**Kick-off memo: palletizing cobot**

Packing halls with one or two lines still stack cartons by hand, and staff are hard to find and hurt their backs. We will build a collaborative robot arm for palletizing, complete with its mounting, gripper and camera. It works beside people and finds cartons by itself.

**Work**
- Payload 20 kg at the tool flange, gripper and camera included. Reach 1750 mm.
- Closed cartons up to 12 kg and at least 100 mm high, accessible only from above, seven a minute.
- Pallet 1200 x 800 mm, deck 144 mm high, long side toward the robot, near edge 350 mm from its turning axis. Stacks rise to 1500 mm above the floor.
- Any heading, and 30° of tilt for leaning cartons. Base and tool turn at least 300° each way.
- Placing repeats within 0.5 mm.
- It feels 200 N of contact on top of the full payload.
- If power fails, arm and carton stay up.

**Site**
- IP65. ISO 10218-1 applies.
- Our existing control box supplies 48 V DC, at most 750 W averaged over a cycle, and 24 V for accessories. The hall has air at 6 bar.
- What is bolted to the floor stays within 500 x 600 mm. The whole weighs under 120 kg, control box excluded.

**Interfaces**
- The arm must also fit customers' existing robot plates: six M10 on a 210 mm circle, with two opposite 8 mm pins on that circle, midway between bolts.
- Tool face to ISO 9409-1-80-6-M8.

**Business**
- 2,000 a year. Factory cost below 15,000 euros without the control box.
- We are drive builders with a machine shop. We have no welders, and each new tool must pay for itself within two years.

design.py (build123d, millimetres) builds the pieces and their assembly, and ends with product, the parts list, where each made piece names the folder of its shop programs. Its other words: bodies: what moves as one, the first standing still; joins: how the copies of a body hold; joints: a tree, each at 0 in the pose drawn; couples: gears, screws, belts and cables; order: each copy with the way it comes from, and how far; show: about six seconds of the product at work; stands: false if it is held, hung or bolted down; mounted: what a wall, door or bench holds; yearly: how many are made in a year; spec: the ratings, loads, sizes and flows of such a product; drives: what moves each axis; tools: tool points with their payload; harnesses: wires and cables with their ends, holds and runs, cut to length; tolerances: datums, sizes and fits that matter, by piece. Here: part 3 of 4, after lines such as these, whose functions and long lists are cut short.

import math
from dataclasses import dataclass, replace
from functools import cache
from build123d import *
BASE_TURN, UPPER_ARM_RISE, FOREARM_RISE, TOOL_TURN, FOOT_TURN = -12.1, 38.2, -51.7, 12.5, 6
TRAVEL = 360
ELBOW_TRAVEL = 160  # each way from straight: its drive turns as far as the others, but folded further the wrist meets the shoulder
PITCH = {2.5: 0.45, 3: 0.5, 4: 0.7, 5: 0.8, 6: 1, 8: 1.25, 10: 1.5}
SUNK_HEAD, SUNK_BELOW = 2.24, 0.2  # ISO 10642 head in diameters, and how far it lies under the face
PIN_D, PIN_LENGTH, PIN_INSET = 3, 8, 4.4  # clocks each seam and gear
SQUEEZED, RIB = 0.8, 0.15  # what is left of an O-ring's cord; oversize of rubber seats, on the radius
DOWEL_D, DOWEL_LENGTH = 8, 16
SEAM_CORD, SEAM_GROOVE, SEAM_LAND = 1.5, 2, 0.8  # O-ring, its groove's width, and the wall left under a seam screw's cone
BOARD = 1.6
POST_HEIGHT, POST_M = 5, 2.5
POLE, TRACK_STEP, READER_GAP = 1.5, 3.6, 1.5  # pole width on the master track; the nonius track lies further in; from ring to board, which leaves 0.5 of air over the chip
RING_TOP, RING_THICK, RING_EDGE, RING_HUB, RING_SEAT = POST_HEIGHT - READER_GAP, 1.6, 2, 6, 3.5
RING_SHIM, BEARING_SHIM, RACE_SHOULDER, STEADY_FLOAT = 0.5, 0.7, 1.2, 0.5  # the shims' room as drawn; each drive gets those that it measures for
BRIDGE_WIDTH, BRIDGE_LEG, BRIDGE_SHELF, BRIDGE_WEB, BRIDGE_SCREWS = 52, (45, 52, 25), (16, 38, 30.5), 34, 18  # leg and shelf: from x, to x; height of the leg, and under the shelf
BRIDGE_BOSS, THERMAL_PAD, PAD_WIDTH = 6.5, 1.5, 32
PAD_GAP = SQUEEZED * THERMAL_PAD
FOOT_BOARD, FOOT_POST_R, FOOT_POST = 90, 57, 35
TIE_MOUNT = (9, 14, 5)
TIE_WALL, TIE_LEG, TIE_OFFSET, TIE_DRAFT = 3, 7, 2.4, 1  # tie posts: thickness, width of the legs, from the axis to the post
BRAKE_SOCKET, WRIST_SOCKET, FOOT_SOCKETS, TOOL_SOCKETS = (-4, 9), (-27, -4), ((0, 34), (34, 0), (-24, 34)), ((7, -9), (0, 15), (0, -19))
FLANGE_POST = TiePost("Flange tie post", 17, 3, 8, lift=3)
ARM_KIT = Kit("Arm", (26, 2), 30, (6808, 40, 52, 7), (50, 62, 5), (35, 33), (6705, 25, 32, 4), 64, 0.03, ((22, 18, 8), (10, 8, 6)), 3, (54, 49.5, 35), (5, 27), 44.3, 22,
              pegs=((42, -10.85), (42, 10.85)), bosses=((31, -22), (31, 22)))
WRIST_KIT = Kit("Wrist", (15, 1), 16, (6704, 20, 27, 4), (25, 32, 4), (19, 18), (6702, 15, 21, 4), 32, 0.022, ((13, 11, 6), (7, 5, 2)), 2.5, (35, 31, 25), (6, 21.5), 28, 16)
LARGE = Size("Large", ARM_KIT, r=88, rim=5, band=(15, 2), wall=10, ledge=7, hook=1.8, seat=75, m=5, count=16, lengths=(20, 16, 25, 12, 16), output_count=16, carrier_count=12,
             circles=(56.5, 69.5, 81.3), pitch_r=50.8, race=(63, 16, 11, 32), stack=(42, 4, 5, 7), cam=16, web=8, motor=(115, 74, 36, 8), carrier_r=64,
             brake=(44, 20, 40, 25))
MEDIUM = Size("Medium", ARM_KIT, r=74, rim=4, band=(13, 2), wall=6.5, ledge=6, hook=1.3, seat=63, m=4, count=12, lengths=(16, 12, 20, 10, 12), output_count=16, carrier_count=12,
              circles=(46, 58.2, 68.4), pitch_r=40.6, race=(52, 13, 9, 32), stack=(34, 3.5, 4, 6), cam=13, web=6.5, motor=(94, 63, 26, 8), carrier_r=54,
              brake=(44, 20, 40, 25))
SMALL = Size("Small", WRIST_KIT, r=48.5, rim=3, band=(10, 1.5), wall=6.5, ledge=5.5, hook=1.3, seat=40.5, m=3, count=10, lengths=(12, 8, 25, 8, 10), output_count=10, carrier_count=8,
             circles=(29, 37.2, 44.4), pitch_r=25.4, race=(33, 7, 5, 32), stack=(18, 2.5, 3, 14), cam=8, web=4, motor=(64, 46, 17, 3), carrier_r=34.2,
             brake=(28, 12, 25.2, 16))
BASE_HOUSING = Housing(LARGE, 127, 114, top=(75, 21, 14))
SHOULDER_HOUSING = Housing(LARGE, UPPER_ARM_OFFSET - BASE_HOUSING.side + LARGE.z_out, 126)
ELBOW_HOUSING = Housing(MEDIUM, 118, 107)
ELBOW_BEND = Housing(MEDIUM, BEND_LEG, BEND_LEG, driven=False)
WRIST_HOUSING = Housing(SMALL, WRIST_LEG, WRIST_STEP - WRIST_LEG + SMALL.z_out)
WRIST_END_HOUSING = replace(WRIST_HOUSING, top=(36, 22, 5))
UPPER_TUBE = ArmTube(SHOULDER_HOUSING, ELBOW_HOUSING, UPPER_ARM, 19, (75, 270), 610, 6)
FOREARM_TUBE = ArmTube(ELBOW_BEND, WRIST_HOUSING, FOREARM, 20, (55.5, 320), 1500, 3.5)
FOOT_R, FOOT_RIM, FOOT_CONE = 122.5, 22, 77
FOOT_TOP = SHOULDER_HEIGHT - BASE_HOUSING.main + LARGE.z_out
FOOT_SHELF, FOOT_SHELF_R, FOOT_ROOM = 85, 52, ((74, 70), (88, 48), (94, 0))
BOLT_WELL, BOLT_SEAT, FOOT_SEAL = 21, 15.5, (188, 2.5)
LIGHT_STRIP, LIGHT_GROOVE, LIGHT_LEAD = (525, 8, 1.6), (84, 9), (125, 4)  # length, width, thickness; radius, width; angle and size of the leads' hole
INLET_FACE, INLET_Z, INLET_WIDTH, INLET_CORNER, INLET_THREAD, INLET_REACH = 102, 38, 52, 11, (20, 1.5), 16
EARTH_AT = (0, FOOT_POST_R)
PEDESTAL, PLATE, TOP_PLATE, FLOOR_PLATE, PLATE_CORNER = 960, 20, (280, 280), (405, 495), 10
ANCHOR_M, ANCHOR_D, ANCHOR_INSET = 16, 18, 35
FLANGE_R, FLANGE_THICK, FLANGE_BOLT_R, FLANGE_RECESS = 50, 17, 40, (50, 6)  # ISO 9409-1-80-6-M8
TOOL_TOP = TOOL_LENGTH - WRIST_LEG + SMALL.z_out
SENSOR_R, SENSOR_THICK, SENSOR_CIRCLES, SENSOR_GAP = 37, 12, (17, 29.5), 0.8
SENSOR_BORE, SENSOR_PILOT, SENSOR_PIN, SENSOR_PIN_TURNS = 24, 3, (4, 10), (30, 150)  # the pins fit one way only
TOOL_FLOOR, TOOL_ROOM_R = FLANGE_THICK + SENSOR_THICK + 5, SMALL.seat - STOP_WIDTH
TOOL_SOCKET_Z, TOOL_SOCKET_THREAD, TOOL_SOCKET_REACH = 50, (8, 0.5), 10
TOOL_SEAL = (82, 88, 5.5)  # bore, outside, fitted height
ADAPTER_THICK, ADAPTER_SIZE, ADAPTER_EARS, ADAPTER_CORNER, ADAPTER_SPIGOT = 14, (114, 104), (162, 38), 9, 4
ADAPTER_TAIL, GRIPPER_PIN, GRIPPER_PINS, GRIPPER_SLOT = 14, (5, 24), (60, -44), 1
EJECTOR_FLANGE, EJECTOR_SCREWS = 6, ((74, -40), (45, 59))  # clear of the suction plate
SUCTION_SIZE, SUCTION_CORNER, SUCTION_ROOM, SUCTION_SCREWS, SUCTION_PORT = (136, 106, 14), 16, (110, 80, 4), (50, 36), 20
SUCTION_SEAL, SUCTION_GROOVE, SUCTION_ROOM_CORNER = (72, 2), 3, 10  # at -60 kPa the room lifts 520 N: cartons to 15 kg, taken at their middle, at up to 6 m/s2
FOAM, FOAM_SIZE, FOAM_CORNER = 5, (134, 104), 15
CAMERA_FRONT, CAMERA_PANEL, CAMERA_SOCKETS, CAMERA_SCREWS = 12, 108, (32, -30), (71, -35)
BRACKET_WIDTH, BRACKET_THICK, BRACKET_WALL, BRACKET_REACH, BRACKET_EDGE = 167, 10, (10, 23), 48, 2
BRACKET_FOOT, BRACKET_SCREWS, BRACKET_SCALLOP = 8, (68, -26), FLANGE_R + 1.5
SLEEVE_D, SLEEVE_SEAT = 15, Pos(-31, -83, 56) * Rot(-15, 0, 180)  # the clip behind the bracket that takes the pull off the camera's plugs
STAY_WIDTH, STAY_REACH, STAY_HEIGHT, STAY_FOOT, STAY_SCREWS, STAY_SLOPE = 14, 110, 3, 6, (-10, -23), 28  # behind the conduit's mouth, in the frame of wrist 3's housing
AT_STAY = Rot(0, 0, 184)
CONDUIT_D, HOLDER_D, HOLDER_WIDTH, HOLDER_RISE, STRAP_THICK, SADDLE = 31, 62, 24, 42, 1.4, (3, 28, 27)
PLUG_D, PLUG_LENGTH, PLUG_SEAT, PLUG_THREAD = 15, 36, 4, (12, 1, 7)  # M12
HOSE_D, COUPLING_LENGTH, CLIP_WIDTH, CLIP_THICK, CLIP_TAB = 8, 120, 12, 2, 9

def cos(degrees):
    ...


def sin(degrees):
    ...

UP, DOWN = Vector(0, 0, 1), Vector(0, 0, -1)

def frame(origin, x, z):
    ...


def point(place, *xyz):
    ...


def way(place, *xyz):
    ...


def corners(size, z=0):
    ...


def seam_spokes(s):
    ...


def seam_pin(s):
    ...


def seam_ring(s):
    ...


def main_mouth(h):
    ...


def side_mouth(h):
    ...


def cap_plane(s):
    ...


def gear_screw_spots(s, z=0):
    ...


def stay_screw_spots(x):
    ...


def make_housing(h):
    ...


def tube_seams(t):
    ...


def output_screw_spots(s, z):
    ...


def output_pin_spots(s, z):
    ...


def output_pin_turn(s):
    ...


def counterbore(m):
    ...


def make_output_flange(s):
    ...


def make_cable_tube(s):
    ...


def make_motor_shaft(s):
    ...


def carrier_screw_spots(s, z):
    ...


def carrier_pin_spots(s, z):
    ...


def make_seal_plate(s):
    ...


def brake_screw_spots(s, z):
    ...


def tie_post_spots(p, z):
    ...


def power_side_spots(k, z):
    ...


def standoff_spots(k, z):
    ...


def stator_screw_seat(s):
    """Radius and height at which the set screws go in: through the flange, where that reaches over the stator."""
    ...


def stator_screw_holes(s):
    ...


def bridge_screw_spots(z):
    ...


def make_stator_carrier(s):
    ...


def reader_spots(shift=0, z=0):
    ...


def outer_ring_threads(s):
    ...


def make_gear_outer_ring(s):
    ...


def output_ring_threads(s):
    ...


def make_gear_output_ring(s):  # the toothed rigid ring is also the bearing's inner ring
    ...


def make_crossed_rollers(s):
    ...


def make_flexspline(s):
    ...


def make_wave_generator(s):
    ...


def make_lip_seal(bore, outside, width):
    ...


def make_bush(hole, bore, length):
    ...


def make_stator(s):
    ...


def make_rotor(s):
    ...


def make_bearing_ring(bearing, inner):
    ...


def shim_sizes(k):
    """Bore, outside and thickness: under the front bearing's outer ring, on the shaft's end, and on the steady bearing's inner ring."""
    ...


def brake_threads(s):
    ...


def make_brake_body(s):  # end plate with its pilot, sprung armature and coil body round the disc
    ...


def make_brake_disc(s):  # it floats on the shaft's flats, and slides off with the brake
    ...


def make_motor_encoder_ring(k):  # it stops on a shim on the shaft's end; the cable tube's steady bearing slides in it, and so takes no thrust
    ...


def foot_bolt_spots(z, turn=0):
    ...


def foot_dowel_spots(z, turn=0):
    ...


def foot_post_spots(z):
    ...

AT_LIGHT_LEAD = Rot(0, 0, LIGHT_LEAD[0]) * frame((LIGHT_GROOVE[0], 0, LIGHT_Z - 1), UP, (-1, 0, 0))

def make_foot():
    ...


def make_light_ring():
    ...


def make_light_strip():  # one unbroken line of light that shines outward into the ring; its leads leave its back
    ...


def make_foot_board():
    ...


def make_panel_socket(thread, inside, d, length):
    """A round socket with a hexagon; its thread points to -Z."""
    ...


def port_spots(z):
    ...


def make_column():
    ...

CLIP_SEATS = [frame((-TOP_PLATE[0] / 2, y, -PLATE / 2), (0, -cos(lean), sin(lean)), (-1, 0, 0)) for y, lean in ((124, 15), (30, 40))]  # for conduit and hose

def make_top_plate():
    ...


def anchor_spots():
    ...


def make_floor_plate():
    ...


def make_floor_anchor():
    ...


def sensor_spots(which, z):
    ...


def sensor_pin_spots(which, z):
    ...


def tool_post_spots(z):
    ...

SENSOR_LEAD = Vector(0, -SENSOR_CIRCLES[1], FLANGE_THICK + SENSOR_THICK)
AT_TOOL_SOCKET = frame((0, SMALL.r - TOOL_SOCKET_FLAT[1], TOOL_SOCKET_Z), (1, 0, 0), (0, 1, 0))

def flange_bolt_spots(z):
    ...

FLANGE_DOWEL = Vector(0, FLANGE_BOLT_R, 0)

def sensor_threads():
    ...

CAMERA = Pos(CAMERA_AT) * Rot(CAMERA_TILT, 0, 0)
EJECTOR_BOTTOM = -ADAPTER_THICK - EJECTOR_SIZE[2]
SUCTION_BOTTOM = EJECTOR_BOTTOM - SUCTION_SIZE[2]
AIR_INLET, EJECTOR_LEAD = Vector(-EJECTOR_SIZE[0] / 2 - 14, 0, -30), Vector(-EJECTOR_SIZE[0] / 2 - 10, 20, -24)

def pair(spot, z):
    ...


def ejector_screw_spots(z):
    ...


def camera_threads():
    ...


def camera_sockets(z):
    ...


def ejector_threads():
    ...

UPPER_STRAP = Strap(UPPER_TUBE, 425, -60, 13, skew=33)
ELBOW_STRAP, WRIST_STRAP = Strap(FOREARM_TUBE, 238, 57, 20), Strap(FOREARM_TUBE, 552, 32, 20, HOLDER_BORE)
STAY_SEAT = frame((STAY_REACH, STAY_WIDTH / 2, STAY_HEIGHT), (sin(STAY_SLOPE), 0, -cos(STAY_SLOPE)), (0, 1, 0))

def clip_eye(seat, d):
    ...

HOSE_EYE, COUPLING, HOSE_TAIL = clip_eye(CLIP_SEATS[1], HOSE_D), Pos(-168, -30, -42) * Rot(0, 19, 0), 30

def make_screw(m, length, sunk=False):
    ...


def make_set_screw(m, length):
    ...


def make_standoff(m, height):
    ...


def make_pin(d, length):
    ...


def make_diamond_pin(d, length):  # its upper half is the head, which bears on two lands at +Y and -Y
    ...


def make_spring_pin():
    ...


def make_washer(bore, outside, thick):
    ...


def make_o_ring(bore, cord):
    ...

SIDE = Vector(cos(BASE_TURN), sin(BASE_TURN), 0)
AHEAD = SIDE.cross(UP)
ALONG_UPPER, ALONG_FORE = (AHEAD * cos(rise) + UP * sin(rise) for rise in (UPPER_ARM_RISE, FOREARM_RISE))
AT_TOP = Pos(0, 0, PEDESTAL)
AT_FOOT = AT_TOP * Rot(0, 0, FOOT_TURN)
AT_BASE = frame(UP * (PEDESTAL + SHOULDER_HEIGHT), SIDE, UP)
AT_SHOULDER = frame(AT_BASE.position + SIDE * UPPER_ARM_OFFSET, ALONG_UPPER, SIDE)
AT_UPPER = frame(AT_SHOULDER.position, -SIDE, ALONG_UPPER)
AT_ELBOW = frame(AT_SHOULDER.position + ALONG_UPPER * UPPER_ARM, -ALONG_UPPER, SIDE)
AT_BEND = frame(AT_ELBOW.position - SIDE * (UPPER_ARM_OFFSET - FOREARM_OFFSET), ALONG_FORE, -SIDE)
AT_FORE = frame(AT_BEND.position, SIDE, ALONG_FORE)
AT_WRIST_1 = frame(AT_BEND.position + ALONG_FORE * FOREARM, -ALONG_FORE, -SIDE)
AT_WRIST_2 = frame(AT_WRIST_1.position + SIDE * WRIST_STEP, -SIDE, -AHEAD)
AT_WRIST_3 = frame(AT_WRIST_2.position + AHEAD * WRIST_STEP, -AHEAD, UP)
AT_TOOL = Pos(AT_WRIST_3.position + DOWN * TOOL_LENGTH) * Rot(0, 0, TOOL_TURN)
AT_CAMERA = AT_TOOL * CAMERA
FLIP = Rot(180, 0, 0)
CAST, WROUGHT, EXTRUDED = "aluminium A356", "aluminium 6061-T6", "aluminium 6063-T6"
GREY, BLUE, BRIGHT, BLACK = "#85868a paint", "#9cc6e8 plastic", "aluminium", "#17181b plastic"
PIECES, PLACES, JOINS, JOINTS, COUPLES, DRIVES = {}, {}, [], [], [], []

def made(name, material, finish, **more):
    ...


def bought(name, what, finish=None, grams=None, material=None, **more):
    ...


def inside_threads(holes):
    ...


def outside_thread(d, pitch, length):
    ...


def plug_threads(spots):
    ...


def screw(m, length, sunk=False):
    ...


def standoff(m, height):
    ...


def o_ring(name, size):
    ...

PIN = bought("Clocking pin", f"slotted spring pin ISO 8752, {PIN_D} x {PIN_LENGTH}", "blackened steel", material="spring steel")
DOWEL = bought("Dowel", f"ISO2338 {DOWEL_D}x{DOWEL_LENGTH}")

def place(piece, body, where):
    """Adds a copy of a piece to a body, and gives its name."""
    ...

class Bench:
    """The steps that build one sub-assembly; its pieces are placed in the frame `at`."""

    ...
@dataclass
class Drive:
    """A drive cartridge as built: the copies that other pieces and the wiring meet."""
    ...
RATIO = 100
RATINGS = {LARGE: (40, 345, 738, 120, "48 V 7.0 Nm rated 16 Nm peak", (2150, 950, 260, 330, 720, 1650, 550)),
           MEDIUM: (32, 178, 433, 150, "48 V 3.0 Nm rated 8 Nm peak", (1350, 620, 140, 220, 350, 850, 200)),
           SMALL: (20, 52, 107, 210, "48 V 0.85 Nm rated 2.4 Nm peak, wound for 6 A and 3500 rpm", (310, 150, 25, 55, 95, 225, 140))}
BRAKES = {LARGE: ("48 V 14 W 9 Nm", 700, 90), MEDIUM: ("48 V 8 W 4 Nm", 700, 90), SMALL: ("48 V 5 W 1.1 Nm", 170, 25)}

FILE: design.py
def build_drive(joint, s, mouth, seam, link, output, output_moves):
    """One cartridge. Its case lies at `mouth` on `link`; its output lies in the collar at `seam` on `output`."""
    k, n, rotor = s.kit, s.name, joint + " rotor"
    gear, rated, peak, speed, motor, grams = RATINGS[s]
    reducer, motor = f"strain wave reducer unit with crossed roller bearing, size {gear}, {RATIO}:1", f"frameless servo motor {s.motor[0]} x {s.motor[2]}, {motor}"
    _, _, outside, width = k.bearing
    brake = f"spring-applied holding brake {BRAKES[s][0]}"
    bench = Bench(joint + " drive", link, mouth)
    turned, rear = mouth.inverse() * seam * Pos(0, 0, -s.z_out), way(mouth, 0, 0, 1)

    def bearing_at(on, z, bodies, come, name="bearing", size=k.bearing):
        what = "sealed ball bearing %d-2RS C3 %gx%gx%g" % size
        return on.step([place(bought(f"{k.name} {name} {ring} ring", what, "steel", material="steel"), b, mouth * Pos(0, 0, z)) for ring, b in zip(("inner", "outer"), bodies)], come, 60)

    def shim(name):
        return bought(f"{k.name} {name} shim", "graded shim washer %g x %g x %g, in steps of 0.02" % shim_sizes(k)[name], "steel", material="steel")

    outer, toothed_ring, _, flexspline = bench.step([
        place(bought(f"{n} gear outer ring", reducer, "chrome", grams[0], "steel", threads=inside_threads(outer_ring_threads(s))), link, mouth),
        place(bought(f"{n} gear output ring", reducer, "steel", grams[1], "steel", threads=inside_threads(output_ring_threads(s))), output, mouth * turned),
        place(bought(f"{n} crossed rollers", reducer, "steel", grams[2], "steel"), link, mouth),
        place(bought(f"{n} flexspline", reducer, "steel", grams[3], "steel"), link, mouth)], rear, 0)
    bench.put(bought(f"{n} output seal", f"rotary lip seal for gear size {gear}", "black rubber", material="rubber NBR"), Pos(0, 0, 4 - s.rim) * FLIP, join=(outer, "press"))
    # Spigots centre flange and seal plate on the gear. The screws' friction carries the peak torque, and two pins at each side back it up; their heads are
    # relieved toward the axis, so that they go in whatever the holes' distance. The screws are tightened crosswise while the shaft is turned slowly.
    drive_pin = bought(f"{n} drive pin", f"hardened diamond locating pin {s.m} x {s.lengths[4]}, shank m6", "steel", material="bearing steel 100Cr6")

    lid = Bench(joint + " seal plate", link, mouth)
    plate = lid.put(made(f"{n} seal plate", "steel C45", "blackened steel"))
    lid.put(bought(f"{k.name} shaft seal", "rotary lip seal %gx%gx%g" % k.seal, "black rubber", material="rubber NBR"), Pos(0, 0, s.z_plate - 1.5), DOWN, join=(plate, "press"))

    # All that is tight on the shaft is pressed on while the shaft stands on the anvil; from then on, everything slides into place.
    spindle = Bench(joint + " shaft", rotor, mouth)
    shaft = spindle.put(made(f"{n} motor shaft", "alloy steel 42CrMo4", "steel"))
    magnets = spindle.put(bought(f"{n} motor rotor", motor, "nickel", grams[6], "steel"), travel=110, join=(shaft, "press"))
    rear_inner, _ = bearing_at(spindle, s.z_wall, (rotor, link), rear)
    spindle.take(lid, -rear, s.z_stator + 20)
    cam = spindle.put(bought(f"{n} wave generator", reducer, "steel", grams[4], "steel"), come=DOWN, join=(shaft, "press"))
    front_inner, _ = bearing_at(spindle, s.z_front, (rotor, output), -rear)
    bench.take(spindle, rear, s.z_stator + 20)  # the seal plate, like the output flange, on liquid gasket
    bench.insert(drive_pin, carrier_pin_spots(s, s.z_carrier - s.lengths[4] - 0.3), UP, join=(outer, "press"))

    case = Bench(joint + " stator", link, mouth)
    carrier = case.put(made(f"{n} stator carrier", WROUGHT, BRIGHT))
    stator = case.put(bought(f"{n} motor stator", motor, "copper", grams[5], "steel"), come=DOWN, join=(carrier, "glue"))
    wall = stator_screw_seat(s)[0] - s.motor[0] / 2
    length = 2 * int(wall / 2)
    for hole in stator_screw_holes(s):  # bonded and locked, as the warm aluminium would let go of a press fit
        case.insert(bought(f"Set screw M4x{length}", f"ISO4026 M4x{length}"), [hole.at + hole.along * (wall - length)], -hole.along)
    case.insert(bought(f"{k.name} lead grommet", f"ribbed push-in grommet for a {k.bushes[1][0]} mm hole", "black rubber", material="silicone"),
                [Vector(s.carrier_r, 0, s.z_leads)], Vector(1, 0, 0), join=(carrier, "press"))
    bench.take(case, rear, s.z_board)
    bench.insert(screw(s.m, s.lengths[2]), carrier_screw_spots(s, s.z_carrier + s.stack[3]), UP)

    # The two main bearings locate the shaft both ways against the wave generator's thrust: 370 N at the largest gear's peak, a tenth of their static rating.
    # With the shaft pushed back, the front one is measured from the output ring's face, and its shim is picked for 0.05 to 0.07 of end play,
    # so that neither a warm shaft nor a cold carrier clamps the balls.
    hub = Bench(joint + " output", output, mouth * turned)
    flange = hub.put(made(f"{n} output flange", "steel C45", "blackened steel"))
    hub.insert(drive_pin, output_pin_spots(s, s.z_out - s.lengths[4] / 2), UP, output_pin_turn(s), join=(flange, "press"))
    hub.put(shim("bearing"), Pos(0, 0, s.z_front - BEARING_SHIM))
    tube = hub.put(made(f"{n} cable tube", WROUGHT, BRIGHT), join=(flange, "glue"))  # it cures with its rear bearing in place
    bench.take(hub, -rear, s.z_board + 30)
    bench.insert(screw(s.m, s.lengths[1]), output_screw_spots(s, s.z_out - s.web), DOWN, turned, output)

    at_brake = mouth * Pos(0, 0, s.z_brake)
    coil, _ = bench.step([place(bought(f"{n} brake body", brake, "blackened steel", BRAKES[s][1], "steel", threads=inside_threads(brake_threads(s))), link, at_brake),
                          place(bought(f"{n} brake disc", brake, "steel", BRAKES[s][2], "steel"), rotor, at_brake)], rear, 60)
    bench.insert(screw(k.m, s.brake[3]), brake_screw_spots(s, s.z_rings), UP)

    # The code rings and the steady bearing's inner ring, flush with the motor's ring, are held by a retaining compound that a puller parts.
    # With the shaft pushed back, each ring's shim is picked by a depth gauge from the encoder board's seat, which sets its air gap within 0.05 whatever the stack before it adds up to.
    code, z_reader = f"absolute magnetic nonius code ring, {k.pole_pairs} and {k.pole_pairs - 1} pole pairs, {POLE:g} mm poles", s.z_rings + POST_HEIGHT
    bench.put(shim("motor ring"), Pos(0, 0, s.z_tail), body=rotor)
    bench.put(bought(f"{k.name} motor encoder ring", f"{code}, hub bore {k.tail[0]}", "blackened steel", material="steel"), Pos(0, 0, s.z_rings), body=rotor, join=(shaft, "glue"))
    steady, _ = bearing_at(bench, s.z_steady, (output, rotor), rear, "steady bearing", k.steady)
    bench.insert(standoff(POST_M, POST_HEIGHT), reader_spots(k.reader, s.z_rings), UP)
    reader = bench.put(made("Encoder board", "FR4", "green"), Pos(-k.reader, 0, z_reader))
    bench.insert(screw(POST_M, 5), reader_spots(k.reader, z_reader + BOARD), UP)
    bench.put(shim("output ring"), Pos(0, 0, s.z_rings + RING_TOP), body=output)
    bench.put(bought(f"{k.name} output encoder ring", f"{code}, hub bore {k.steady[1]}", "blackened steel", material="steel"), Pos(0, 0, s.z_rings), body=output, join=(tube, "glue"))
    if k is ARM_KIT:
        bridge = bench.put(made("Heat bridge", EXTRUDED, BRIGHT), Pos(0, 0, s.z_brake))
        bench.insert(screw(k.m, 30), bridge_screw_spots(s.z_brake + BRIDGE_LEG[2]), UP)
        pad = bought("Thermal pad", f"soft self-adhesive insulating gap pad {THERMAL_PAD:g} mm, 3 W/mK, 40 kPa when squeezed by a fifth", "grey rubber", material="silicone")
        bench.put(pad, Pos(sum(BRIDGE_SHELF[:2]) / 2, 0, s.z_board - PAD_GAP), join=(bridge, "glue"))
    bench.insert(standoff(k.m, k.board[2]), standoff_spots(k, s.z_brake), UP)
    board = bench.put(made(f"{k.name} drive board", "FR4", "green"), Pos(0, 0, s.z_board))
    bench.insert(screw(k.m, round(2 * k.m)), power_side_spots(k, s.z_board + BOARD), UP)

    posts = []
    for p, where, body, length in ((k.post, Pos(0, 0, s.z_board + BOARD), link, 12), (FLANGE_POST, turned * Pos(0, 0, s.z_out - s.collar) * FLIP, output, 10)):
        bench.put(bought(f"{k.name} cable bush", f"ribbed push-in bush for a {k.bushes[0][0]} mm hole", BLACK, material="TPU"), where, body=output, join=(tube, "press"))
        posts.append((bench.put(made(p.name, "PBT-GF30", BLACK), where, body=body), mouth * where * Pos(0, 0, p.tie)))
        bench.insert(screw(p.m, length), tie_post_spots(p, p.lift + TIE_WALL), UP, where, body)
    bench.wrap(o_ring(f"{n} O-ring", seam_ring(s)), Pos(0, 0, SEAM_GROOVE), link, "opened")

    JOINS.extend([[ring, shaft, "press"] for ring in (front_inner, rear_inner)] + [[steady, tube, "glue"]])
    JOINTS.append({"name": rotor, "type": "hinge", "on": link, "moves": rotor, "at": mouth.position, "axis": rear})
    COUPLES.append({"follows": rotor, "drive": joint, "ratio": RATIO, "between": [cam, toothed_ring if output_moves else flexspline], "unit": True})
    DRIVES.append({"joint": joint, "by": [stator, magnets], "rated": rated, "peak": peak, "speed": speed, "brake": True})
    return Drive(s, bench, board, reader, stator, coil, posts)


ARM = Bench("arm", "pedestal")


def close_seam(s, seam, collar, body, newcomer, come, turning=True, onto=ARM):
    """Joins a sub-assembly to the arm: O-ring, slide ring, spigot, radial screws, band. `collar` is the copy, on `body`, that takes the spigot."""
    holder, local = newcomer if way(seam, 0, 0, 1).dot(come) < 0 else onto, onto.at.inverse() * seam
    holder.insert(PIN, [seam_pin(s) + DOWN * PIN_LENGTH / 2], UP, holder.at.inverse() * seam, body, (collar, "press"))
    holder.put(o_ring(f"{s.name} O-ring", seam_ring(s)), holder.at.inverse() * seam * Pos(0, 0, SQUEEZED * SEAM_CORD / 2 - s.collar), body=body)
    if turning:
        onto.step([place(made(f"{s.name} slide ring", "PET", "grey plastic"), body, seam)], come, 40)
    onto.take(newcomer, come, 60)
    for out in seam_spokes(s):
        onto.insert(screw(s.m, s.lengths[3], True), [out * s.head_r + DOWN * s.collar / 2], out, local, body)
    onto.wrap(made(f"{s.name} seam band", "rubber NBR", "black rubber"), local, body, "opened")


def build_joint(joint, name, h, at, seam, inner, outer, carried_by):
    """A housing with its cartridge. The joint turns `outer` on `inner`; the housing belongs to `carried_by`."""
    s, mouth = h.size, Pos(0, 0, -h.main)
    travel = [round(side * ELBOW_TRAVEL - UPPER_ARM_RISE + FOREARM_RISE) if joint == "elbow" else side * TRAVEL for side in (-1, 1)]
    JOINTS.append({"name": joint, "type": "hinge", "on": inner, "moves": outer, "at": point(at * mouth, 0, 0, s.race[1]),
                   "axis": way(at, 0, 0, 1 if carried_by == inner else -1), "range": travel})
    bench = Bench(joint + " joint", carried_by, at)
    bench.housing = bench.put(made(name, CAST, GREY))
    bench.insert(PIN, [Vector(s.circles[2], 0, PIN_LENGTH - s.rim + 0.5)], DOWN, mouth, join=(bench.housing, "press"))
    bench.drive = build_drive(joint, s, at * mouth, seam, carried_by, outer if carried_by == inner else inner, carried_by == inner)
    bench.take(bench.drive.bench, way(at, 0, 0, -1), s.z_board + 40)  # with thermal paste round the stator carrier's flange
    bench.last_screw = bench.insert(screw(s.m, s.lengths[0], True), gear_screw_spots(s, SUNK_BELOW - s.rim), DOWN, mouth)[-1]
    return bench


def single(piece, body, at):
    bench = Bench(piece.lower(), body, at)
    bench.housing = bench.put(piece)
    return bench


def p_clip(bench, name, d, seat):
    """Screws a clip on, and gives the hold that it makes."""
    clip = bench.put(bought(name, f"P-clip {d} mm", BLACK, material="PA6"), seat)
    bench.insert(screw(4, 10), [UP * CLIP_THICK], UP, seat)
    return {"by": clip, "at": clip_eye(bench.at * seat, d).position, "along": way(bench.at * seat, 0, 1, 0)}


def tie_mounts(bench, t, turn):
    """A mount bonded into each end of an arm tube; gives the holds that they make for the bus wires."""
    holds = {}
    for name, end, h in zip(("inner", "outer"), tube_seams(t), (t.inner, t.outer)):
        seat = Rot(0, 0, turn) * frame(point(end, h.size.spigot_bore, 0, -h.size.collar / 2), UP, (-1, 0, 0))
        mount = bench.put(bought(f"{h.size.name} tie mount", "self-adhesive cable tie mount", "white plastic", material="PA6"), seat, travel=20, join=(bench.housing, "glue"))
        bench.steps[-1] |= {"from": way(bench.at * end, *DOWN), "travel": 30}
        holds[name] = {"tie": mount, "after": mount, "at": point(bench.at * seat, 0, 0, TIE_MOUNT[2] + 3.3), "along": way(bench.at, *UP)}
    return holds


# ---------------------------------------------------------------- pedestal and foot
stand = Bench("stand", "pedestal")
stand.put(made("Column", EXTRUDED, "#15181e anodised aluminium"), Pos(0, 0, PLATE))
floor_plate = stand.put(made("Floor plate", WROUGHT, "#182430 anodised aluminium"), FLIP)
stand.insert(screw(10, 30), port_spots(counterbore(10)[1]), DOWN)
top_plate = stand.put(made("Top plate", WROUGHT, "#182430 anodised aluminium"), AT_TOP)
stand.insert(screw(10, 30), port_spots(PEDESTAL - counterbore(10)[1]), UP)
stand.insert(DOWEL, foot_dowel_spots(-DOWEL_LENGTH / 2), UP, AT_FOOT, join=(top_plate, "press"))
ARM.take(stand, UP, 50)
anchors = ARM.insert(bought("Floor anchor", f"concrete anchor M{ANCHOR_M} with nut and washer", "zinc steel", material="steel"), anchor_spots(), UP, travel=60)
ARM.put(o_ring("Foot seal", FOOT_SEAL), AT_FOOT * Pos(0, 0, SQUEEZED * FOOT_SEAL[1] / 2))

foot = single(made("Foot", WROUGHT, BRIGHT), "pedestal", AT_FOOT)
AT_INLET = Plane((0, INLET_FACE, INLET_Z), x_dir=(1, 0, 0), z_dir=(0, 1, 0)).location
inlet = foot.put(bought("Robot cable socket", "M23 hybrid panel socket with seal, 48 V 20 A, M20x1.5", "nickel", 60, "brass", threads=outside_thread(*INLET_THREAD, INLET_REACH)), AT_INLET)
foot.insert(bought("Earth washer", "serrated lock washer DIN 6798 A 4.3", "zinc steel", material="steel"), [Vector(*EARTH_AT, FOOT_SHELF)], DOWN)
earth_screw = foot.insert(screw(4, 5), [Vector(*EARTH_AT, FOOT_SHELF - 1)], DOWN)[0]
foot.insert(standoff(POST_M, FOOT_POST), foot_post_spots(FOOT_SHELF), DOWN)
foot_board = foot.put(made("Foot board", "FR4", "green"), Pos(0, 0, FOOT_SHELF - FOOT_POST - BOARD), DOWN, 100)  # its sockets face the open collar
foot.insert(screw(POST_M, 5), foot_post_spots(FOOT_SHELF - FOOT_POST - BOARD), DOWN)
STRIP = "self-adhesive dotless RGB COB LED strip with leads, %g x %g x %g, 12 V 1.5 W a colour" % LIGHT_STRIP
light_strip = foot.wrap(bought("Light strip", STRIP, "white plastic", 9, "silicone"), Location(), "pedestal", "wound")
JOINS.append([light_strip, foot.housing, "glue"])
foot.put(made("Light ring", "PC", "#5cf2a8 plastic"), Pos(0, 0, FOOT_CONE), join=(foot.housing, "glue"))  # both its edges are bedded in clear sealant
ARM.take(foot, UP, 40)
ARM.insert(bought("Washer M10", "ISO7089 M10"), foot_bolt_spots(BOLT_SEAT), UP, AT_FOOT, travel=90)
ARM.insert(screw(10, 35), foot_bolt_spots(BOLT_SEAT + 2), UP, AT_FOOT, travel=120)

# ---------------------------------------------------------------- the joints, from the base out
seam = AT_FOOT * Pos(0, 0, FOOT_TOP)
base = build_joint("base", "Base housing", BASE_HOUSING, AT_BASE, seam, "pedestal", "shoulder link", "shoulder link")
close_seam(LARGE, seam, foot.housing, "pedestal", base, UP)

seam = AT_BASE * side_mouth(BASE_HOUSING)
shoulder = build_joint("shoulder", "Shoulder housing", SHOULDER_HOUSING, AT_SHOULDER, seam, "shoulder link", "upper arm", "upper arm")
close_seam(LARGE, seam, base.housing, "shoulder link", shoulder, SIDE)

upper_tube = single(made("Upper arm tube", CAST, BRIGHT), "upper arm", AT_UPPER)
upper_ties = tie_mounts(upper_tube, UPPER_TUBE, 180)
close_seam(LARGE, AT_SHOULDER * side_mouth(SHOULDER_HOUSING), shoulder.housing, "upper arm", upper_tube, ALONG_UPPER, False)

seam = AT_BEND * main_mouth(ELBOW_BEND)
elbow = build_joint("elbow", "Elbow housing", ELBOW_HOUSING, AT_ELBOW, seam, "upper arm", "forearm", "upper arm")
close_seam(MEDIUM, AT_ELBOW * side_mouth(ELBOW_HOUSING), elbow.housing, "upper arm", elbow, ALONG_UPPER, False)
bend = single(made("Elbow bend", CAST, GREY), "forearm", AT_BEND)
close_seam(MEDIUM, seam, bend.housing, "forearm", bend, -SIDE)

forearm_tube = single(made("Forearm tube", CAST, BRIGHT), "forearm", AT_FORE)
forearm_ties = tie_mounts(forearm_tube, FOREARM_TUBE, 180)
close_seam(MEDIUM, AT_BEND * side_mouth(ELBOW_BEND), bend.housing, "forearm", forearm_tube, ALONG_FORE, False)

seam = AT_WRIST_2 * side_mouth(WRIST_HOUSING)
wrist_1 = build_joint("wrist 1", "Wrist housing", WRIST_HOUSING, AT_WRIST_1, seam, "forearm", "wrist link 1", "forearm")
close_seam(SMALL, AT_WRIST_1 * side_mouth(WRIST_HOUSING), wrist_1.housing, "forearm", wrist_1, ALONG_FORE, False)
wrist_2 = build_joint("wrist 2", "Wrist housing", WRIST_HOUSING, AT_WRIST_2, AT_WRIST_3 * side_mouth(WRIST_HOUSING), "wrist link 1", "wrist link 2", "wrist link 1")
close_seam(SMALL, seam, wrist_2.housing, "wrist link 1", wrist_2, SIDE)

seam = AT_TOOL * Pos(0, 0, TOOL_TOP)
wrist_3 = build_joint("wrist 3", "Wrist end housing", WRIST_END_HOUSING, AT_WRIST_3, seam, "wrist link 2", "tool", "wrist link 2")

# ---------------------------------------------------------------- tool flange
tool = single(made("Tool housing", WROUGHT, BRIGHT), "tool", AT_TOOL)
tool_socket = tool.put(bought("Tool socket", "M8 8-pin female panel socket with seal and leads, 24 V 1.5 A", "nickel", 8, "brass", threads=outside_thread(*TOOL_SOCKET_THREAD, TOOL_SOCKET_REACH)), AT_TOOL_SOCKET)
SENSOR = "six-axis force and torque sensor, range 500 N 70 Nm, overload 2500 N 200 Nm, 3.3 V serial"  # 200 N and 20 Nm are left over the full payload
sensor_pin = bought("Sensor pin", "hardened diamond locating pin %g x %g, shank m6" % SENSOR_PIN, "steel", material="bearing steel 100Cr6")  # 380 MPa in shear at peak torque
for at in sensor_pin_spots(1, FLANGE_THICK + SENSOR_THICK + SENSOR_PIN[1] / 2):
    tool.put(sensor_pin, frame(at, (at.X, at.Y, 0), DOWN), join=(tool.housing, "press"))
sensor = tool.put(bought("Force sensor", SENSOR, "steel", 240, "steel", threads=inside_threads(sensor_threads())), Pos(0, 0, FLANGE_THICK), DOWN)
tool.insert(screw(4, 12), sensor_spots(1, TOOL_FLOOR), UP, travel=60)
tool.put(bought("Tool seal", "soft axial lip seal %g x %g x %g, lip force 3 N" % TOOL_SEAL, "black rubber", material="silicone"), Pos(0, 0, FLANGE_THICK), DOWN, join=(tool.housing, "press"))
face = single(made("Tool flange", WROUGHT, BRIGHT), "tool", AT_TOOL)
tool_flange = face.housing
for at in sensor_pin_spots(0, FLANGE_THICK - SENSOR_PIN[1] / 2):
    face.put(sensor_pin, frame(at, (at.X, at.Y, 0), UP), join=(tool_flange, "press"))
tool.take(face, DOWN, 60)
sealing_screw = bought("Sealing screw M4x12", "socket cap screw with a seal under its head, M4 x 12", "zinc steel", material="steel", threads=outside_thread(4, PITCH[4], 12))
tool.insert(sealing_screw, sensor_spots(0, FLANGE_RECESS[1] + counterbore(4)[1]), DOWN)
tool.insert(standoff(POST_M, POST_HEIGHT), tool_post_spots(TOOL_FLOOR), UP, travel=50)
tool_board = tool.put(made("Tool board", "FR4", "green"), Pos(0, 0, TOOL_FLOOR + POST_HEIGHT))
tool.insert(screw(POST_M, 5), tool_post_spots(TOOL_FLOOR + POST_HEIGHT + BOARD), UP, travel=50)
close_seam(SMALL, seam, tool.housing, "tool", tool, DOWN, onto=wrist_3)
close_seam(SMALL, AT_WRIST_3 * side_mouth(WRIST_HOUSING), wrist_3.housing, "wrist link 2", wrist_3, AHEAD)

# ---------------------------------------------------------------- caps
for link, size in ((shoulder, LARGE), (elbow, MEDIUM), (bend, MEDIUM), (wrist_1, SMALL), (wrist_2, SMALL)):
    gasket = bought(f"{size.name} cap gasket", "self-adhesive soft closed-cell EPDM foam strip 3 x 3, 40 kPa when squeezed by a third", "black rubber", material="foam")
    ARM.put(gasket, link.at * cap_plane(size).location, UP, 80, link.body, (link.housing, "glue"))
    ARM.put(made(f"{size.name} cap", "ASA", BLUE), link.at * cap_plane(size).location, UP, 80, link.body, (link.housing, "snap"))

# ---------------------------------------------------------------- gripper and camera
# Camera and gripper are each built on the bench. The gripper comes off by four screws from below, and the camera keeps its place.
mount = single(made("Gripper adapter", WROUGHT, "#1c1d20 anodised aluminium"), "tool", AT_TOOL)
mount.insert(bought("Gripper dowel", "ISO2338 %gx%g" % GRIPPER_PIN), pair(GRIPPER_PINS, -(ADAPTER_THICK + GRIPPER_PIN[1]) / 2), UP, join=(mount.housing, "press"))
mount.put(made("Camera bracket", CAST, "white paint"), travel=60)
mount.insert(bought("Washer M5", "ISO7089 M5"), pair(BRACKET_SCREWS, BRACKET_FOOT), UP)
mount.insert(screw(5, 20), pair(BRACKET_SCREWS, BRACKET_FOOT + 1), UP)
sleeve_clip = p_clip(mount, "Sleeve clip", SLEEVE_D, SLEEVE_SEAT)
VISION = "3D stereo camera, 24 V 19 W, M12 power and Ethernet sockets"
socket_threads = [{**thread, "male": True} for thread in plug_threads(camera_sockets(PLUG_SEAT))]
_, camera_panel, _ = mount.step([place(bought("Camera body", VISION, "#2f8fe0 paint", 1400, "aluminium", threads=inside_threads(camera_threads())), "tool", AT_CAMERA),
                                 place(bought("Camera panel", VISION, BLACK, 80, "aluminium", threads=socket_threads), "tool", AT_CAMERA),
                                 place(bought("Camera front", VISION, "#14110f plastic", 220, "PC"), "tool", AT_CAMERA)], way(AT_CAMERA, 0, -1, 0), 80)
mount.insert(screw(5, 16, True), pair(CAMERA_SCREWS, BRACKET_THICK - SUNK_BELOW), UP, CAMERA)

gripper = Bench("gripper", "tool", AT_TOOL)
EJECTOR = "multistage vacuum ejector with normally open air valve, vacuum check valve, blow-off, switch and display, 24 V 5 W, 6 bar"  # it holds on without power
ejector, *windows = gripper.step([place(bought("Ejector", EJECTOR, BLACK, 1500, "PA6-GF30", threads=inside_threads(ejector_threads())), "tool", AT_TOOL),
                                  place(bought("Ejector light bar", EJECTOR, "#58b8ff plastic", 2, "PC"), "tool", AT_TOOL),
                                  place(bought("Ejector display", EJECTOR, "#1d6f9c plastic", 3, "PC"), "tool", AT_TOOL)], DOWN, 40)
JOINS.extend([window, ejector, "glue"] for window in windows)
gripper.put(o_ring("Suction seal", SUCTION_SEAL), Pos(0, 0, EJECTOR_BOTTOM - SQUEEZED * SUCTION_SEAL[1] / 2), DOWN)
suction_plate = gripper.put(made("Suction plate", WROUGHT, "#1c1d20 anodised aluminium"), Pos(0, 0, SUCTION_BOTTOM), DOWN)
gripper.insert(screw(5, 20, True), corners(SUCTION_SCREWS, SUCTION_BOTTOM + SUCTION_ROOM[2] + SUNK_BELOW), DOWN)
gripper.put(made("Foam pad", "foam", "black rubber"), Pos(0, 0, SUCTION_BOTTOM - FOAM), DOWN, join=(suction_plate, "glue"))

hand = Bench("hand", "tool", AT_TOOL)
hand.steps = ARM.steps
hand.insert(DOWEL, [FLANGE_DOWEL + UP * DOWEL_LENGTH / 2], DOWN, join=(tool_flange, "press"))
hand.take(mount, DOWN, 120)
hand.insert(screw(8, 16), flange_bolt_spots(counterbore(8)[1] - ADAPTER_THICK), DOWN)
hand.take(gripper, DOWN, 40)
hand.insert(screw(5, 16), ejector_screw_spots(-ADAPTER_THICK - EJECTOR_FLANGE), DOWN)
camera_plugs = [hand.put(bought(name, f"moulded M12 plug, {code}-coded", finish, 14, "PA6", threads=plug_threads([Vector()])), CAMERA * Pos(at), travel=20)
                for name, code, finish, at in zip(("Ethernet plug", "Camera power plug"), "XA", (BLACK, "#5aa45a plastic"), camera_sockets(PLUG_SEAT))]

# ---------------------------------------------------------------- conduit holders
HOLDERS = []
for name, strap, link, finish, ring, unit in (
        ("Upper arm strap", UPPER_STRAP, upper_tube, "#d01f3c plastic", "Swivel clamp", "conduit clamp with hinged ring and latch, on an indexed swivel"),
        ("Elbow strap", ELBOW_STRAP, forearm_tube, BLACK, "Conduit clamp", "conduit clamp with hinged ring and latch"),
        ("Wrist strap", WRIST_STRAP, forearm_tube, BLACK, "Conduit holder", "conduit guide with hinged ring and latch")):
    at = link.at * Pos(0, 0, strap.z) * Rot(0, 0, strap.turn)
    eye = at * Pos(strap.saddle + HOLDER_RISE, 0, 0)
    holder, latch = ARM.step([place(bought(ring, unit, "#232427 plastic", 45, "PA6"), link.body, eye),
                              place(bought(ring + " latch", unit, "#d8352a plastic", 3, "PA6"), link.body, eye * Rot(strap.skew, 0, 0))], way(at, 1, 0, 0), 40)
    band = ARM.wrap(bought(name, f"webbing strap {strap.width} mm with buckle", finish, 15, "webbing", flexible=True), at, link.body, "tied")
    JOINS.extend([[band, link.housing, "tie"], [band, holder, "tie"]])
    HOLDERS.append({"by": holder, "at": eye.position, "along": way(eye * Rot(strap.skew, 0, 0), *UP)})

stay = single(made("Conduit stay", CAST, "#1c1d20 paint"), "wrist link 2", AT_WRIST_3 * AT_STAY)
mouth_clip = p_clip(stay, "Conduit clip", CONDUIT_D, STAY_SEAT)
ARM.take(stay, way(stay.at, 1, 0, 0), 40)
ARM.insert(screw(4, 12), stay_screw_spots(SMALL.r + STAY_FOOT), Vector(1, 0, 0), stay.at, stay.body)  # their threadlocker seals the wall
pedestal_clip, hose_clip = (p_clip(ARM, name, size, AT_TOP * seat) for name, size, seat in zip(("Conduit clip", "Hose clip"), (CONDUIT_D, HOSE_D), CLIP_SEATS))
AT_COUPLING = AT_TOP * COUPLING
hose_tail = ARM.wrap(bought("Hose tail", "PU hose 8 x 6", "#d9dcda plastic", material="TPU", tube=HOSE_D), AT_TOP, "pedestal", "threaded")
JOINS.append([hose_clip["by"], hose_tail, "clamp"])
coupling = ARM.put(bought("Air coupling", "quick coupling DN 7.2 with hose tail and push-in nipple", "brass", 150, "brass"), AT_COUPLING, DOWN, join=(hose_tail, "press"))

# ================================================================ wiring
# Rails: 48 V from the control box through the robot cable's socket and from board to board: 10.4 A in use, 15.6 A at most over a cycle, 35 A for a second.
#   The drives' speeds are their greatest; with a heavy load the controller slows the arm to stay within these currents.
#   Fuses: 16 A in the box, for two AWG18 a pole; 5 A on the elbow's J6, for AWG20; 3.5 A on each wrist board's J1, for AWG24; 1 A for each brake.
#   Each drive board makes 12 V 0.15 A, 5 V 0.2 A and 3.3 V 0.1 A; the tool board 24 V 1 A; the camera has 24 V 0.8 A from the box, through the conduit.
# Stop button, on the pendant: the drives ramp down within their peak torque, the brakes close at rest, and the box's two contactors then cut the 48 V.
#   The box's braking resistor lies on the arm's side of the contactors. The air stays on, so the gripper keeps its carton.
#   On each drive board a second controller reads both encoders and, through amplifiers of its own, the three phase currents, so speed and torque are limited on two
#   channels. It can by itself cut the brake coil and the gate drivers' supply. A 64 V clamp takes the coil's current, so that the brake bites within 30 ms.
# Each joint: motor on J3 of its drive board (three-phase bridge), brake on J4 (two switches in series), both encoders on J5; commands on the twisted RS-485 pair of the bus.
# The three arm joints share one board; J6 is used at the elbow only.
BUS_PINS = {ARM_KIT: ("+48V", "+48V", "BUS_A", "GND", "GND", "BUS_B"), WRIST_KIT: ("+48V", "BUS_A", "GND", "BUS_B")}
MOTOR_PINS = {ARM_KIT: "UVWUVW", WRIST_KIT: "UVW"}  # the arm's motors have two leads and two contacts a phase
ENCODER_PINS = ("+5V", "GND", "CLOCK_MOTOR", "DATA_MOTOR", "CLOCK_OUTPUT", "DATA_OUTPUT")
TOOL_PINS = ("AI2", "AI3", "DI1", "DI0", "+24V", "DO1", "DO0", "GND")
LIGHT_PINS = ("+12V", "RED", "GREEN", "BLUE")

SENSOR_PINS = ("+3V3", "GND", "SENSOR_TX", "SENSOR_RX")
COLOURS = ("white", "brown", "green", "yellow", "grey", "pink", "blue", "red")
BUS_COLOURS = {"+48V": "red", "GND": "black", "BUS_A": "white", "BUS_B": "blue"}
MOTOR_WIRES = {LARGE: (14, 28), MEDIUM: (16, 15), SMALL: (20, 6)}  # AWG, rated amps a phase; the gears' peaks take 42, 31 and 13 A for seconds
PLUG_TOP = {ARM_KIT: 24, WRIST_KIT: 18}
LEAD_LENGTHS = {LARGE: (140, 50, 20), MEDIUM: (140, 50, 20), SMALL: (90, 45, 16)}  # motor, brake, encoders
BUS_LEADS = {LARGE: (42, 208, 4.3), MEDIUM: (48, 187, 2.7), SMALL: (32, 124, 2.2)}  # from the plug to the first tie; between the ties; across the wires
HARNESSES = []


def harness(name, length, after, ends, points, cover=None, **more):
    """A harness of one run from end "a" to end "b"."""
    run = ["a", length, *points, "b"]
    HARNESSES.append({"name": name, "after": after, "ends": dict(zip("ab", ends)), "runs": [{"via": run, "cover": cover} if cover else run], **more})
    return HARNESSES[-1]


def plug(board, ref, **more):
    return {"board": board, "ref": ref, **more}


def end_on(copy, by, place, at, out, **more):
    return {"on": copy, "by": by, "at": point(place, *at), "out": way(place, *out), **more}


def pin_to_pin(nets, size, amps):
    return [[net, f"a.{pin}", f"b.{pin}", f"{size} {colour}", amps] for pin, (net, colour) in enumerate(zip(nets, COLOURS), 1)]


def bus_wires(k, awg, amps):
    """Fine-stranded wires that slide on each other; only the command pair is twisted together."""
    wires = []
    for pin, net in enumerate(BUS_PINS[k], 1):
        kind, load = ("AWG26 PTFE flex twisted pair", 0.06) if net.startswith("BUS") else (f"AWG{awg} PTFE flex", amps)
        wires.append(["ONWARD>" * (k is WRIST_KIT and pin == 1) + net, f"a.{pin}", f"b.{pin}", f"{kind} {BUS_COLOURS[net]}", load])
    return wires


def over_board(joint, *spots):
    return [point(joint.drive.bench.at, x, y, joint.drive.size.z_board + BOARD + z) for x, y, z in spots]


def through_joint(name, joint, end, onward, wires, late=None, holds=(), cover="twisted"):
    """A bus lead from a drive board through its cable tube, and `onward` to `end`. Between the two ties on the axis its wires lie loose and side by side.
    It is fitted to the cartridge, or `late`: threaded and tied after the first of two steps, and plugged under the cap after the second."""
    drive, k = joint.drive, joint.drive.size.kit
    ref, (x, y) = ("J6", WRIST_SOCKET) if joint is elbow else ("J1", (k.sockets[0], -k.sockets[1]))
    arch, twisting, across = BUS_LEADS[drive.size]
    ties = {hold: {"tie": post, "at": point(at, across / 2 - TIE_OFFSET, 0, 0), "along": way(at, *UP)} for hold, (post, at) in zip(("board", "flange"), drive.posts)}
    laid, plugged = late or [drive.posts[-1][0]] * 2
    HARNESSES.append({"name": name, "after": laid, "ends": {"a": plug(drive.board, ref, after=plugged, fitted_in_place=True), "b": end}, "holds": ties | dict(holds), "wires": wires,
                      "runs": [["a", arch, *over_board(joint, (x / 2, y / 2, 1.5 * k.tie)), "board", twisting, "flange"], {"via": ["flange", *onward, "b"], "cover": cover}]})


def slack_loop(at, r, z, start, end):
    """Points of a loop round the Z of `at`, from one angle to another."""
    count = round(abs(end - start) / 45)
    return [point(at, r * cos(a), r * sin(a), z) for a in (start + (end - start) * k / count for k in range(count + 1))]


def out_of_the_side(joint):
    """From a drive board's J2 to the housing's side mouth."""
    k = joint.drive.size.kit
    (x, y), top = k.sockets, PLUG_TOP[k]
    return over_board(joint, (x + 14, y - 2, top + 11), (k.board[0] + 6, y - 8, top - 2))


def wire_drive(joint):
    drive, s, k, at, name = joint.drive, joint.drive.size, joint.drive.size.kit, joint.drive.bench.at, joint.name.removesuffix(" joint").capitalize()
    r, (awg, amps), beside = k.board[0], MOTOR_WIRES[s], (s.carrier_r + s.seat) / 2 + 1
    harness(name + " motor", LEAD_LENGTHS[s][0], drive.board, [end_on(drive.stator, "lead", at, (s.coil_r, 0, s.z_leads), (1, 0, 0)), plug(drive.board, "J3", fitted_in_place=True)],
            [point(at, beside + 2, 0, s.z_brake)] + over_board(joint, (beside, 0, 12), ((beside + k.motor_socket) / 2, 0, PLUG_TOP[k] + r / 4)),
            wires=pin_to_pin(MOTOR_PINS[k], f"AWG{awg} PTFE", amps / MOTOR_PINS[k].count("U")))
    harness(name + " brake", LEAD_LENGTHS[s][1], drive.board, [end_on(drive.brake, "lead", at, (0, -s.brake[0], s.z_rings - 4), (0, -1, 0)), plug(drive.board, "J4")],
            over_board(joint, (0, -max(r - 2, s.brake[0] + 2), -BOARD), (-2, 5 - r, 13)), wires=pin_to_pin(("BRAKE_FEED", "BRAKE"), "AWG26 PTFE", 0.3))
    harness(name + " encoders", LEAD_LENGTHS[s][2], drive.board, [plug(drive.reader, "J1"), plug(drive.board, "J5")], over_board(joint, (2 - r, 0, -3)), wires=pin_to_pin(ENCODER_PINS, "AWG30 PTFE", 0.03))


for joint in (base, shoulder, elbow, wrist_1, wrist_2, wrist_3):
    wire_drive(joint)

# ---------------------------------------------------------------- 48 V and the bus, through the hollow joints
# The ties take all twist and pull off the crimps. A whole turn each way spreads over 203 mm in base and shoulder and 121 mm in the wrist:
# 1770 degrees a metre for AWG18, which bears 2020, and 2980 for AWG24, which bears 3440.
# Foot, base, wrist 3 and tool flange have no cap. The leads of base and wrist 3 are fitted to the cartridge on the bench, and go into the housing with it.
# Each lead that crosses a seam into one of these four has a service loop, and is plugged or tied while the two halves are held apart.
supply = harness("Inlet", 90, foot_board, [end_on(inlet, "lead", AT_FOOT * AT_INLET, (0, 0, -INLET_REACH), DOWN), plug(foot_board, "J1")], [point(AT_FOOT, 0, 62, 58), point(AT_FOOT, 0, 46, 80)],
                 "twisted", wires=bus_wires(ARM_KIT, 18, 7.8))
supply["wires"].append(["PE", "a.7", "pe.1", "AWG16 silicone green-yellow"])
supply["ends"]["pe"] = end_on(earth_screw, "ring M4", AT_FOOT, (*EARTH_AT, FOOT_SHELF), (1, 0, 0), row=DOWN)
supply["runs"].append(["a", 85, point(AT_FOOT, 14, 66, 44), point(AT_FOOT, 28, 58, 68), "pe"])
harness("Light strip", 70, light_strip, [end_on(light_strip, "lead", AT_FOOT * AT_LIGHT_LEAD, (0, 0, 0), UP), plug(foot_board, "J3", fitted_in_place=True)],
        [point(AT_FOOT * AT_LIGHT_LEAD, -2, 0, 25)], wires=pin_to_pin(LIGHT_PINS, "AWG26 PTFE", 0.4))
through_joint("Base bus", base, plug(foot_board, "J2", after=base.last_screw), [200, point(AT_FOOT, -8, 6, 66), *slack_loop(AT_FOOT, 38, 66, 165, 300), point(AT_FOOT, 32, -12, 82)],
              bus_wires(ARM_KIT, 18, 7.8))
through_joint("Shoulder bus", shoulder, plug(base.drive.board, "J2", after=base.drive.board),
              [210, *slack_loop(AT_BASE * side_mouth(BASE_HOUSING), 42, -32, 45, 90), *out_of_the_side(base)[::-1]], bus_wires(ARM_KIT, 18, 7.5), (shoulder.last_screw, "@" + shoulder.name))
harness("Upper arm bus", 140, "@" + elbow.name, [plug(shoulder.drive.board, "J2"), plug(elbow.drive.board, "J2", keyed="label")],
        [*out_of_the_side(shoulder), "inner", 655, "outer", 115, *out_of_the_side(elbow)[::-1]], "braid", holds=upper_ties, wires=bus_wires(ARM_KIT, 18, 5))
through_joint("Elbow bus", elbow, plug(wrist_1.drive.board, "J2", after="@" + wrist_1.name, keyed="label"),
              [165, point(AT_BEND, 20, 0, -20), "inner", 585, "outer", 85, *out_of_the_side(wrist_1)[::-1]], bus_wires(WRIST_KIT, 20, 3.2), holds=forearm_ties, cover="braid")
through_joint("Wrist 1 bus", wrist_1, plug(wrist_2.drive.board, "J2", after="@" + wrist_2.name, keyed="label"), [90, *out_of_the_side(wrist_2)[::-1]], bus_wires(WRIST_KIT, 24, 2.4))
through_joint("Wrist 2 bus", wrist_2, plug(wrist_3.drive.board, "J2", after=wrist_3.drive.board, keyed="label"),
              [145, *slack_loop(AT_WRIST_3 * side_mouth(WRIST_HOUSING), 25, -24, 0, 90), *out_of_the_side(wrist_3)[::-1]], bus_wires(WRIST_KIT, 24, 1.5), ("@" + tool.name, "@" + wrist_3.name))
through_joint("Wrist 3 bus", wrist_3, plug(tool_board, "J1"), [135, point(AT_TOOL, 10, 3, 45), *slack_loop(AT_TOOL, 28, 45, 45, 180)], bus_wires(WRIST_KIT, 24, 0.6))

# ---------------------------------------------------------------- tool
harness("Tool socket", 30, tool_board, [end_on(tool_socket, "lead", AT_TOOL * AT_TOOL_SOCKET, (0, 0, -TOOL_SOCKET_REACH), DOWN), plug(tool_board, "J2", fitted_in_place=True)], [],
        wires=pin_to_pin(TOOL_PINS, "AWG28 PTFE", 0.6))
harness("Force sensor", 36, tool_board, [end_on(sensor, "lead", AT_TOOL, SENSOR_LEAD, UP), plug(tool_board, "J3")], [point(AT_TOOL, *SENSOR_LEAD + UP * 20)],
        wires=pin_to_pin(SENSOR_PINS, "AWG28 PTFE", 0.05))
AT_PAIR = AT_TOOL * Pos(-113, 20, 53) * Rot(0, -39, 0)  # the M8 pair between the tool cable and the ejector's own
for name, length, other, fixed, points, out, more in (
        ("Tool cable", 137, "Ejector cable", end_on(tool_socket, "M8 8", AT_TOOL * AT_TOOL_SOCKET, (0, 0, 6), UP, exit=way(AT_TOOL, -1, 0, 0.3)), [(-60, 72, 68)], DOWN, {"exit": way(AT_PAIR, 0.25, 1, 0)}),
        ("Ejector cable", 62, "Tool cable", end_on(ejector, "mould", AT_TOOL, EJECTOR_LEAD, UP), [], UP, {})):
    loose = {"by": "M8 8", "at": AT_PAIR.position, "out": -way(AT_PAIR, *out), "mates": other + ".b", "body": "tool", **more}
    harness(name, length, "@" + gripper.name, [fixed, loose], [point(AT_TOOL, *spot) for spot in points], cables=[{"kind": "8x0.14 black robot cable", "d": 4.9, "from": "a", "to": "b", "amps": 0.3}])

# ---------------------------------------------------------------- the conduit, with the camera's two cables and the air hose
# It is gripped on each side of the joints that it crosses: on the top plate, the upper arm, the forearm and wrist 3's housing. Each free length follows
# its joints' whole travel. For base and shoulder a loop hangs behind the pedestal
# It arches further over the elbow; for wrist 1 and 2 it bows out ahead of the wrist, above the camera's view and far enough to pass round the tool;
# and for wrist 3 the three lines make a sleeved loop beside the camera
BASE_LOOP, ELBOW_LOOP, WRIST_LOOP, TOOL_LOOP = 2600, 960, 1545, 760
HARNESSES.append({
    "name": "Dress pack",
    "ends": {"data": end_on(camera_panel, "M12 8", AT_CAMERA, camera_sockets(PLUG_SEAT + PLUG_LENGTH)[0], UP, drawn=camera_plugs[0], keyed="X-coded"),
             "power": end_on(camera_panel, "M12 8", AT_CAMERA, camera_sockets(PLUG_SEAT + PLUG_LENGTH)[1], UP, drawn=camera_plugs[1], keyed="A-coded"),
             "air": end_on(ejector, "fitting", AT_TOOL, AIR_INLET, UP),
             "tail": end_on(hose_tail, "fitting", AT_TOP * HOSE_EYE, (0, 0, HOSE_TAIL), UP),
             "box": {"by": "open", "at": (-100, 420, 8), "out": (0, -1, 0)}},
    "holds": {"pedestal": pedestal_clip, "upper arm": HOLDERS[0], "forearm": HOLDERS[1], "mouth": mouth_clip, "tool": sleeve_clip},
    "runs": [{"via": ["box", 1290, (-90, 190, 150), (-85, 165, 880), (-95, 165, 975), (-125, 140, 1010), (-152, 110, 995), "pedestal"], "cover": "braid"},
             ["tail", 105, (-150, 70, 1000), "pedestal"],
             {"via": ["pedestal", BASE_LOOP, (-157, 70, 840), (-150, 60, 560), (-150, 230, 360), (-150, 440, 420), (-140, 520, 750), (-110, 430, 1050),
                      (-45, 200, 1270), (13, 0, 1335), (70, -150, 1410),
                      "upper arm", ELBOW_LOOP, (160, -480, 1700), (60, -640, 1815), (-2, -713, 1825), (-56, -778, 1775), (-83, -826, 1697),
                      "forearm", WRIST_LOOP, *(HOLDERS[2]["at"] + ALONG_FORE * z for z in (-HOLDER_WIDTH, HOLDER_WIDTH)),
                      (-75, -1230, 1270), (-40, -1540, 1305), (-30, -1700, 1290), (-35, -1830, 1210), (-55, -1840, 1100), (-85, -1700, 1040), (-85, -1490, 1130), "mouth"], "cover": "conduit 23"},
             {"via": ["mouth", TOOL_LOOP, *(point(AT_TOOL, *at) for at in ((-35, -60, 100), (-65, 0, 85), (-75, 110, 85), (-120, 150, 70), (-160, 80, 70), (-100, -30, 60))), "tool"], "cover": "braid"},
             ["tool", 230, point(AT_TOOL, -90, -145, 100), point(AT_TOOL, -75, -200, 100), "data"], ["tool", 170, point(AT_TOOL, 0, -170, 92), "power"],
             ["tool", 250, *(point(AT_TOOL, *at) for at in ((-70, -115, 76), (-95, -85, 66), (-80, -20, 25))), "air"]],
    "cables": [{"kind": "blue Cat6 robot cable", "d": 6.4, "from": "box", "to": "data"},
               {"kind": "8x0.25 grey robot cable", "d": 6.4, "from": "box", "to": "power", "amps": 0.8},
               {"kind": "black PU hose 8x6", "d": HOSE_D, "from": "tail", "to": "air"}]})
harness("Air supply", 1100, coupling, [end_on(coupling, "fitting", AT_COUPLING, (0, 0, -COUPLING_LENGTH), DOWN), {"by": "open", "at": (-230, 420, 7), "out": (0, -1, 0)}],
        [(-236, 20, 735), (-243, 20, 495), (-222, 30, 400), (-225, 120, 90)], cables=[{"kind": "dark blue PVC air hose", "d": 14, "from": "a", "to": "b"}])


def copies(name, piece):
    return [where * piece for where in PLACES[name]]


if __name__ == "__main__":
    assembly = Compound(children=[
        *copies("Column", make_column()),  # Column
        *copies("Floor plate", make_floor_plate()),  # Floor plate
        *copies("Cap screw M10x30", make_screw(10, 30)),  # Cap screw M10x30
        *copies("Top plate", make_top_plate()),  # Top plate
        *copies("Dowel", make_pin(DOWEL_D, DOWEL_LENGTH)),  # Dowel
        *copies("Floor anchor", make_floor_anchor()),  # Floor anchor
        *copies("Foot seal", make_o_ring(*FOOT_SEAL)),  # Foot seal
        *copies("Foot", make_foot()),  # Foot
        *copies("Robot cable socket", make_panel_socket(INLET_THREAD[0], INLET_REACH, 23, 20)),  # Robot cable socket
        *copies("Earth washer", make_washer(4.3, 8, 1)),  # Earth washer
        *copies("Cap screw M4x5", make_screw(4, 5)),  # Cap screw M4x5
        *copies("Standoff M2.5x5", make_standoff(2.5, 5)),  # Standoff M2.5x5
        *copies("Standoff M2.5x35", make_standoff(2.5, 35)),  # Standoff M2.5x35
        *copies("Light strip", make_light_strip()),  # Light strip
        *copies("Foot board", make_foot_board()),  # Foot board
        *copies("Cap screw M2.5x5", make_screw(2.5, 5)),  # Cap screw M2.5x5
        *copies("Light ring", make_light_ring()),  # Light ring
        *copies("Washer M10", make_washer(10.5, 20, 2)),  # Washer M10
        *copies("Cap screw M10x35", make_screw(10, 35)),  # Cap screw M10x35
        *copies("Base housing", make_housing(BASE_HOUSING)),  # Base housing
        *copies("Clocking pin", make_spring_pin()),  # Clocking pin
        *copies("Large gear outer ring", make_gear_outer_ring(LARGE)),  # Large gear outer ring
        *copies("Large gear output ring", make_gear_output_ring(LARGE)),  # Large gear output ring
        *copies("Large crossed rollers", make_crossed_rollers(LARGE)),  # Large crossed rollers
        *copies("Large flexspline", make_flexspline(LARGE)),  # Large flexspline
        *copies("Large wave generator", make_wave_generator(LARGE)),  # Large wave generator
        *copies("Large output seal", make_lip_seal(2 * LARGE.race[0] - 1.2, 2 * LARGE.race[0] + 6.8, 4)),  # Large output seal
        *copies("Large drive pin", make_diamond_pin(LARGE.m, LARGE.lengths[4])),  # Large drive pin
        *copies("Large output flange", make_output_flange(LARGE)),  # Large output flange
        *copies("Arm bearing inner ring", make_bearing_ring(ARM_KIT.bearing, inner=True)),  # Arm bearing inner ring
        *copies("Arm bearing outer ring", make_bearing_ring(ARM_KIT.bearing, inner=False)),  # Arm bearing outer ring
        *copies("Large cable tube", make_cable_tube(LARGE)),  # Large cable tube
        *copies("Cap screw M5x16", make_screw(5, 16)),  # Cap screw M5x16
        *copies("Large seal plate", make_seal_plate(LARGE)),  # Large seal plate
        *copies("Arm shaft seal", make_lip_seal(*ARM_KIT.seal)),  # Arm shaft seal
        *copies("Large motor shaft", make_motor_shaft(LARGE)),  # Large motor shaft
        *copies("Large motor rotor", make_rotor(LARGE)),  # Large motor rotor
        *copies("Arm bearing shim", make_washer(*shim_sizes(ARM_KIT)["bearing"])),  # Arm bearing shim
        *copies("Arm motor ring shim", make_washer(*shim_sizes(ARM_KIT)["motor ring"])),  # Arm motor ring shim
        *copies("Arm output ring shim", make_washer(*shim_sizes(ARM_KIT)["output ring"])),  # Arm output ring shim
        *copies("Large stator carrier", make_stator_carrier(LARGE)),  # Large stator carrier
        *copies("Large motor stator", make_stator(LARGE)),  # Large motor stator
        *copies("Set screw M4x6", make_set_screw(4, 6)),  # Set screw M4x6
        *copies("Arm lead grommet", make_bush(*ARM_KIT.bushes[1])),  # Arm lead grommet
        *copies("Cap screw M5x25", make_screw(5, 25)),  # Cap screw M5x25
        *copies("Large brake body", make_brake_body(LARGE)),  # Large brake body
        *copies("Large brake disc", make_brake_disc(LARGE)),  # Large brake disc
        *copies("Cap screw M3x25", make_screw(3, 25)),  # Cap screw M3x25
        *copies("Arm motor encoder ring", make_motor_encoder_ring(ARM_KIT)),  # Arm motor encoder ring
